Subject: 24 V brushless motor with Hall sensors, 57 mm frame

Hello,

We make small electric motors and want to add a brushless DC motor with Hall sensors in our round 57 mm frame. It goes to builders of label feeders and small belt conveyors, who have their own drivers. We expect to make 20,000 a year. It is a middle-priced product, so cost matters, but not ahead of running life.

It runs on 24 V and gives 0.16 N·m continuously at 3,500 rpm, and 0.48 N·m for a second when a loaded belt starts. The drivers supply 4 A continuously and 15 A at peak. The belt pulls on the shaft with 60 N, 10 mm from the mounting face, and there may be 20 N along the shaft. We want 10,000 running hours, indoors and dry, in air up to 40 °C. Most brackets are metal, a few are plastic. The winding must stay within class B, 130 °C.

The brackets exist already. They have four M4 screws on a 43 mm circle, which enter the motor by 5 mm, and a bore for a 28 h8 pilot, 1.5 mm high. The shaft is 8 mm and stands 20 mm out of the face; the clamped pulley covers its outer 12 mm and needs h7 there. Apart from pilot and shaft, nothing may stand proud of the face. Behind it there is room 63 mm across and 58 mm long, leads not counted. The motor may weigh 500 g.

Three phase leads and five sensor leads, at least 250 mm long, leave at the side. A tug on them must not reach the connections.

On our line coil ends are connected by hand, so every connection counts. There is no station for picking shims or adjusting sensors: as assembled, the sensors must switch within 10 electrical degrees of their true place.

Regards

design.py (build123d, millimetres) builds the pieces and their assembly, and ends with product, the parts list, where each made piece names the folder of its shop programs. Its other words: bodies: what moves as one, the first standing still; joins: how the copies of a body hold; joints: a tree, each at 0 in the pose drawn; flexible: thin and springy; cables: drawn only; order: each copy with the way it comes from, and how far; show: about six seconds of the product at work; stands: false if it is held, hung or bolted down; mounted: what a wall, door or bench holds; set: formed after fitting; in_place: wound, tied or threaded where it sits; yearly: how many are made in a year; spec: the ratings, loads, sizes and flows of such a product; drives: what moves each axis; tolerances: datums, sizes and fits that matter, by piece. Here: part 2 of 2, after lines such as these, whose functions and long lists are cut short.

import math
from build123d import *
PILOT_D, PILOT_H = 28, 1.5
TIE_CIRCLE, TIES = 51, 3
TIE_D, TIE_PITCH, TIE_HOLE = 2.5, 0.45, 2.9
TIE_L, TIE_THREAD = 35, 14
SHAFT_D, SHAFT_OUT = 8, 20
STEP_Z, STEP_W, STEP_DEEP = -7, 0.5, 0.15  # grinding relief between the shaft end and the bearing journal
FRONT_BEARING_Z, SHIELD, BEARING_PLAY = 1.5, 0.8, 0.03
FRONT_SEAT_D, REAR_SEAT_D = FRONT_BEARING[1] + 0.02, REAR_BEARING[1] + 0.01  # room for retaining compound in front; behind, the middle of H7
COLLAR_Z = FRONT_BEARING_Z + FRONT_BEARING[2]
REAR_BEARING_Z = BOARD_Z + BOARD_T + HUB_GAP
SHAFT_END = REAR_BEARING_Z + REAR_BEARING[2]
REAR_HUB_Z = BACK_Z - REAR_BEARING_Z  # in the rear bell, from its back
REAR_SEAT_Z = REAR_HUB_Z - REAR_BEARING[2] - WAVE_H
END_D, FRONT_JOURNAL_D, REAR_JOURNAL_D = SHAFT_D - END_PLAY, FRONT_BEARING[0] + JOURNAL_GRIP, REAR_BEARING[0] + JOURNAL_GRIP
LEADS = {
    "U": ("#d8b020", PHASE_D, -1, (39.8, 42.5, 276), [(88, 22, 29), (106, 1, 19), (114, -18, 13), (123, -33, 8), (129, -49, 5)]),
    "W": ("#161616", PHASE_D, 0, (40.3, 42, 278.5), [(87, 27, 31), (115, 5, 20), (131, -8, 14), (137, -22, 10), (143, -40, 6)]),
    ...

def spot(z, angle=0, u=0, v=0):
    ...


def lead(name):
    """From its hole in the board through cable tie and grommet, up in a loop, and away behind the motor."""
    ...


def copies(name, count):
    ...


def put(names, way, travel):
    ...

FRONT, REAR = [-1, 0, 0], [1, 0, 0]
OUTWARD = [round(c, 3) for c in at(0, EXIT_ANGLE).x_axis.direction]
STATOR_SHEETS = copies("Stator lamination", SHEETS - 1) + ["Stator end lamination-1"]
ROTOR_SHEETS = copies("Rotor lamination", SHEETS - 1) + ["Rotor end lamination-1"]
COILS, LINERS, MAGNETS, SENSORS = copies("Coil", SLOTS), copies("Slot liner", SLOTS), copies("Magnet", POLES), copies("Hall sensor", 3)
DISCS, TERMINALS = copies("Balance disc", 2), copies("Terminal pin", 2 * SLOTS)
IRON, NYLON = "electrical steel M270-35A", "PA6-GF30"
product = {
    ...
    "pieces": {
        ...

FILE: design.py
        # Polyester enamel, class 155, which bears the soldering iron beside it; soft wire while it is wound, and stiff once varnished
        "Coil": {"folder": "coil", "material": "copper", "finish": "copper", "flexible": True},
        "Hall board": {"folder": "hall_board", "material": "FR4", "finish": "green"},
        "Sensor holder": {"folder": "sensor_holder", "material": NYLON, "finish": "#e6e0cc plastic"},
        "Grommet": {"folder": "grommet", "material": "rubber NBR", "finish": "black rubber"},
        "Shaft": {"folder": "shaft", "material": "stainless steel 420", "finish": "bright steel"},
        "Rotor lamination": {"folder": "rotor_lamination", "material": IRON, "finish": "steel"},
        "Rotor end lamination": {"folder": "rotor_end_lamination", "material": IRON, "finish": "steel"},
        "Balance disc": {"folder": "balance_disc", "material": "brass C260", "finish": "brass"},
        "Rotor sleeve": {"folder": "rotor_sleeve", "material": "stainless steel 304", "finish": "stainless steel"},
        "Ring carrier": {"folder": "ring_carrier", "material": NYLON, "finish": "#e6e0cc plastic"},
        "Magnet": {"bought": "arc magnet N45SH, 64 degrees, 3 x 18.5, magnetised radially, north and south outside in turn", "material": "neodymium", "finish": "nickel", "grams": 5.4},
        "Sensor ring": {"bought": "bonded neodymium ring magnet 20 x 14 x 3.5, four poles on its rim, a notch under each north pole", "material": "bonded neodymium", "finish": "dark grey plastic", "grams": 3.3},
        "Hall sensor": {"bought": "Hall latch SS41F, TO-92S, 4.5 to 24 V", "material": "epoxy", "finish": "black plastic", "grams": 0.1},
        "Terminal pin": {"bought": "bobbin terminal pin 1 x 9.2, tinned brass, knurled foot", "material": "brass", "finish": "tin", "grams": 0.06},
        "Cable tie": {"bought": "cable tie 2 x 100, heat-stabilised nylon 125 C, 50 N", "material": "pa66", "finish": "natural white nylon", "grams": 0.1, "flexible": True},
        # Both bearings are ordered shielded and with clearance C3: 608-2Z/C3 and 626-2Z/C3. Of their 8 to 23 um, the k5 journals take 1 to 10.
        # Balls and cage are left undrawn
        "Front bearing inner": {"bought": "BEARING 608"},
        "Front bearing outer": {"bought": "BEARING 608"},
        "Rear bearing inner": {"bought": "BEARING 626"},
        "Rear bearing outer": {"bought": "BEARING 626"},
        "Circlip": {"bought": "shaft circlip DIN 471 8 x 0.8, groove 7.6 x 0.9", "material": "spring steel", "finish": "blackened spring steel", "grams": 0.235, "flexible": True},
        "Wave washer": {"bought": "three-turn wave spring washer with shim ends for bearing 626, 18.6 x 15.8 x 0.3, 4.6 free, 25 N at 2.5", "material": "spring steel", "finish": "bright steel", "grams": 0.9, "flexible": True},
        "Tie screw": {
            "bought": "motor tie screw M2.5 x 35, class 8.8, pan head, cross recess, 14 of thread with a locking patch", "material": "steel", "finish": "blackened steel", "grams": 1.5,
            "threads": [{"male": True, "d": TIE_D, "pitch": TIE_PITCH, "from": [0, 0, TIE_THREAD - TIE_L], "to": [0, 0, -TIE_L]}]},
    },
    "bodies": {
        "stator": ["Front bell-1"],
        "rotor": ["Shaft-1", *ROTOR_SHEETS, *MAGNETS, *DISCS, "Rotor sleeve-1", "Ring carrier-1", "Sensor ring-1", "Front bearing inner-1", "Rear bearing inner-1", "Circlip-1"],
    },
    "joins": [
        # The interlocks only keep a stack together until bells or shaft hold it; one half-shear forms peg and pit, without the drawn grip
        *[[a, b, "press"] for sheets in (STATOR_SHEETS, ROTOR_SHEETS) for a, b in zip(sheets, sheets[1:])],
        *[[name, "Shaft-1", "press"] for name in [*ROTOR_SHEETS, *DISCS, "Ring carrier-1", "Front bearing inner-1", "Rear bearing inner-1"]],
        *[[name, other, "glue"] for name in MAGNETS for other in (DISCS[0], "Rotor sleeve-1")],
        ["Sensor ring-1", "Ring carrier-1", "glue"],
        *[[name, former, "glue"] for name in COILS for former in ("Front insulator-1", "Rear insulator-1")],  # wound on, then dipped in varnish and baked
        *[[name, "Rear insulator-1", "press"] for name in TERMINALS],
        # Each coil end is stripped with a rotary knife, wrapped by hand and soldered with an iron from outside, before the varnish.
        # The wraps lie level with the end turns, so the stator goes into no solder bath.
        *[[COILS[k // 2], name, "solder"] for k, name in enumerate(TERMINALS)],
        *[[name, "Hall board-1", "solder"] for name in TERMINALS + SENSORS],
        ["Rear insulator-1", "Hall board-1", "stake"],
        ["Winding guard-1", "Front bell-1", "glue"],
        *[[name, "Sensor holder-1", "glue"] for name in SENSORS + ["Hall board-1"]],
        ["Front bearing outer-1", "Front bell-1", "glue"],  # the fixed bearing, in retaining compound; the rear one floats on its wave washer
    ],
    "joints": [{"name": "rotor", "type": "hinge", "on": "stator", "moves": "rotor", "at": spot(0), "axis": REAR}],
    # 74 turns a phase give 0.047 N m/A and 0.4 ohm between lines: 3.5 A rated, 11 A peak.
    # On 24 V it runs 4,700 rpm unloaded and up to 4,000 rpm at rated torque; it is rated at 3,500 rpm.
    # Insulation class B, 130 C. The rating is continuous: on a bracket that takes no heat the winding reaches 105 C in air of 25 C, and the case 80 C.
    # In air of 40 C the winding reaches 105 C on metal (4 K/W with its case) and 120 C on plastic.
    # The peak is for 5 s from cold or 2 s from rated load, and the driver holds the current to 3.5 A rms over any minute.
    "drives": [{"joint": "rotor", "by": ["Coil-1", "Magnet-1"], "rated": 0.16, "peak": 0.48, "speed": 21000, "brake": False}],
    # Phase rail: 24 V, 3.5 A (11 A peak) from the customer's driver, by the yellow, red and black AWG 20 leads, to three pairs of coils in star.
    # Sensor rail: 5 V, 20 mA from that driver, by the thin red and black leads; blue, green and white carry the three sensors to its inputs.
    # The driver, its fuse and the stop button that cuts it belong to the customer's machine.
    # The leads are XLPE, 150 C. A cable tie grips them behind the grommet, so that a pull ends at the bell's wall, short of the solder.
    # They are 300 long and drawn shorter
    "cables": [lead(name) for name in LEADS],
    "order": [
        {"group": "board", "steps": [{"put": ["Hall board-1"]}, put("Sensor holder-1", FRONT, 10), put(SENSORS, FRONT, 12)]},
        {"group": "wound stator", "steps": [
            {"put": STATOR_SHEETS[:1]}, *[put(name, REAR, 3) for name in STATOR_SHEETS[1:]], put(LINERS, REAR, 25),
            put("Front insulator-1", FRONT, 10), put("Rear insulator-1", REAR, 10), put(TERMINALS, REAR, 12), {"put": COILS, "in_place": "wound"},
            put("@board", REAR, 15), {"put": ["Cable tie-1"], "in_place": "tied"}, put("Grommet-1", OUTWARD, 10)]},  # the grommet's slit opens to take the leads
        {"group": "core", "steps": [{"put": ROTOR_SHEETS[:1]}, *[put(name, REAR, 3) for name in ROTOR_SHEETS[1:]]]},
        {"group": "rotor", "steps": [
            {"put": ["Shaft-1"]}, put(DISCS[0], REAR, 40), put("@core", REAR, 40), put(MAGNETS, REAR, 40),  # guide pins in the press line up the index holes
            put(DISCS[1], REAR, 20), put("Rotor sleeve-1", REAR, 40), put("Ring carrier-1", REAR, 20), put("Sensor ring-1", REAR, 20),
            # Here the rotor is balanced by drilling the discs, each rotor in its own places
            put(["Rear bearing inner-1", "Rear bearing outer-1"], REAR, 10), put(["Front bearing inner-1", "Front bearing outer-1"], FRONT, 32),
            put("Circlip-1", FRONT, 25)]},
        {"group": "front end", "steps": [{"put": ["Front bell-1"]}, put("Winding guard-1", REAR, 15)]},
        {"put": ["Rear bell-1"]},
        put("Wave washer-1", FRONT, 25),
        put("@wound stator", FRONT, 20),
        put("@rotor", FRONT, 47),
        put("@front end", FRONT, 40),
        put(copies("Tie screw", TIES), FRONT, 42),  # 0.5 N m
    ],
    "show": [
        {"move": {"rotor": 360}, "seconds": 1.5},
        {"move": {"rotor": 2160}, "seconds": 2.5, "steady": True},
        {"move": {"rotor": 0}, "seconds": 2},
    ],
    "tolerances": {
        "Shaft": {"features": [
            {"at": [END_D / 2, 0, (STEP_Z - SHAFT_OUT) / 2], "size": [-0.005, 0.01]},  # 8 h7
            {"at": [FRONT_JOURNAL_D / 2, 0, (FRONT_BEARING_Z + COLLAR_Z) / 2], "size": [-0.002, 0.004]},  # 8 k5
            {"at": [REAR_JOURNAL_D / 2, 0, (REAR_BEARING_Z + SHAFT_END) / 2], "size": [-0.002, 0.003]}]},  # 6 k5
        "Front bell": {"features": [
            {"at": [PILOT_D / 2, 0, -PILOT_H / 2], "size": "h8"},
            {"at": [FRONT_SEAT_D / 2, 0, (FRONT_BEARING_Z + COLLAR_Z) / 2], "size": "JS7"}]},
        "Rear bell": {"features": [{"at": [REAR_SEAT_D / 2, 0, (REAR_SEAT_Z + REAR_HUB_Z) / 2], "size": [-0.01, 0.011]}]},  # 19 H7
    },
    "stands": False,
    "mounted": ["Front bell-1"],
    "spec": {
        "grams": 490,
        "volts": 24,
        "watts": 85,  # taken in
        "mates": [["Front bell-1", "PCD 43"], ["Front bell-1", "M4"]],
        "loads": [{"on": "Shaft-1", "newtons": 60, "way": [0, 0, -1], "at": spot(-10)}, {"on": "Shaft-1", "newtons": 20, "way": REAR, "at": spot(-SHAFT_OUT)}, {"joint": "rotor", "newton_metres": 0.48}],
    },
}
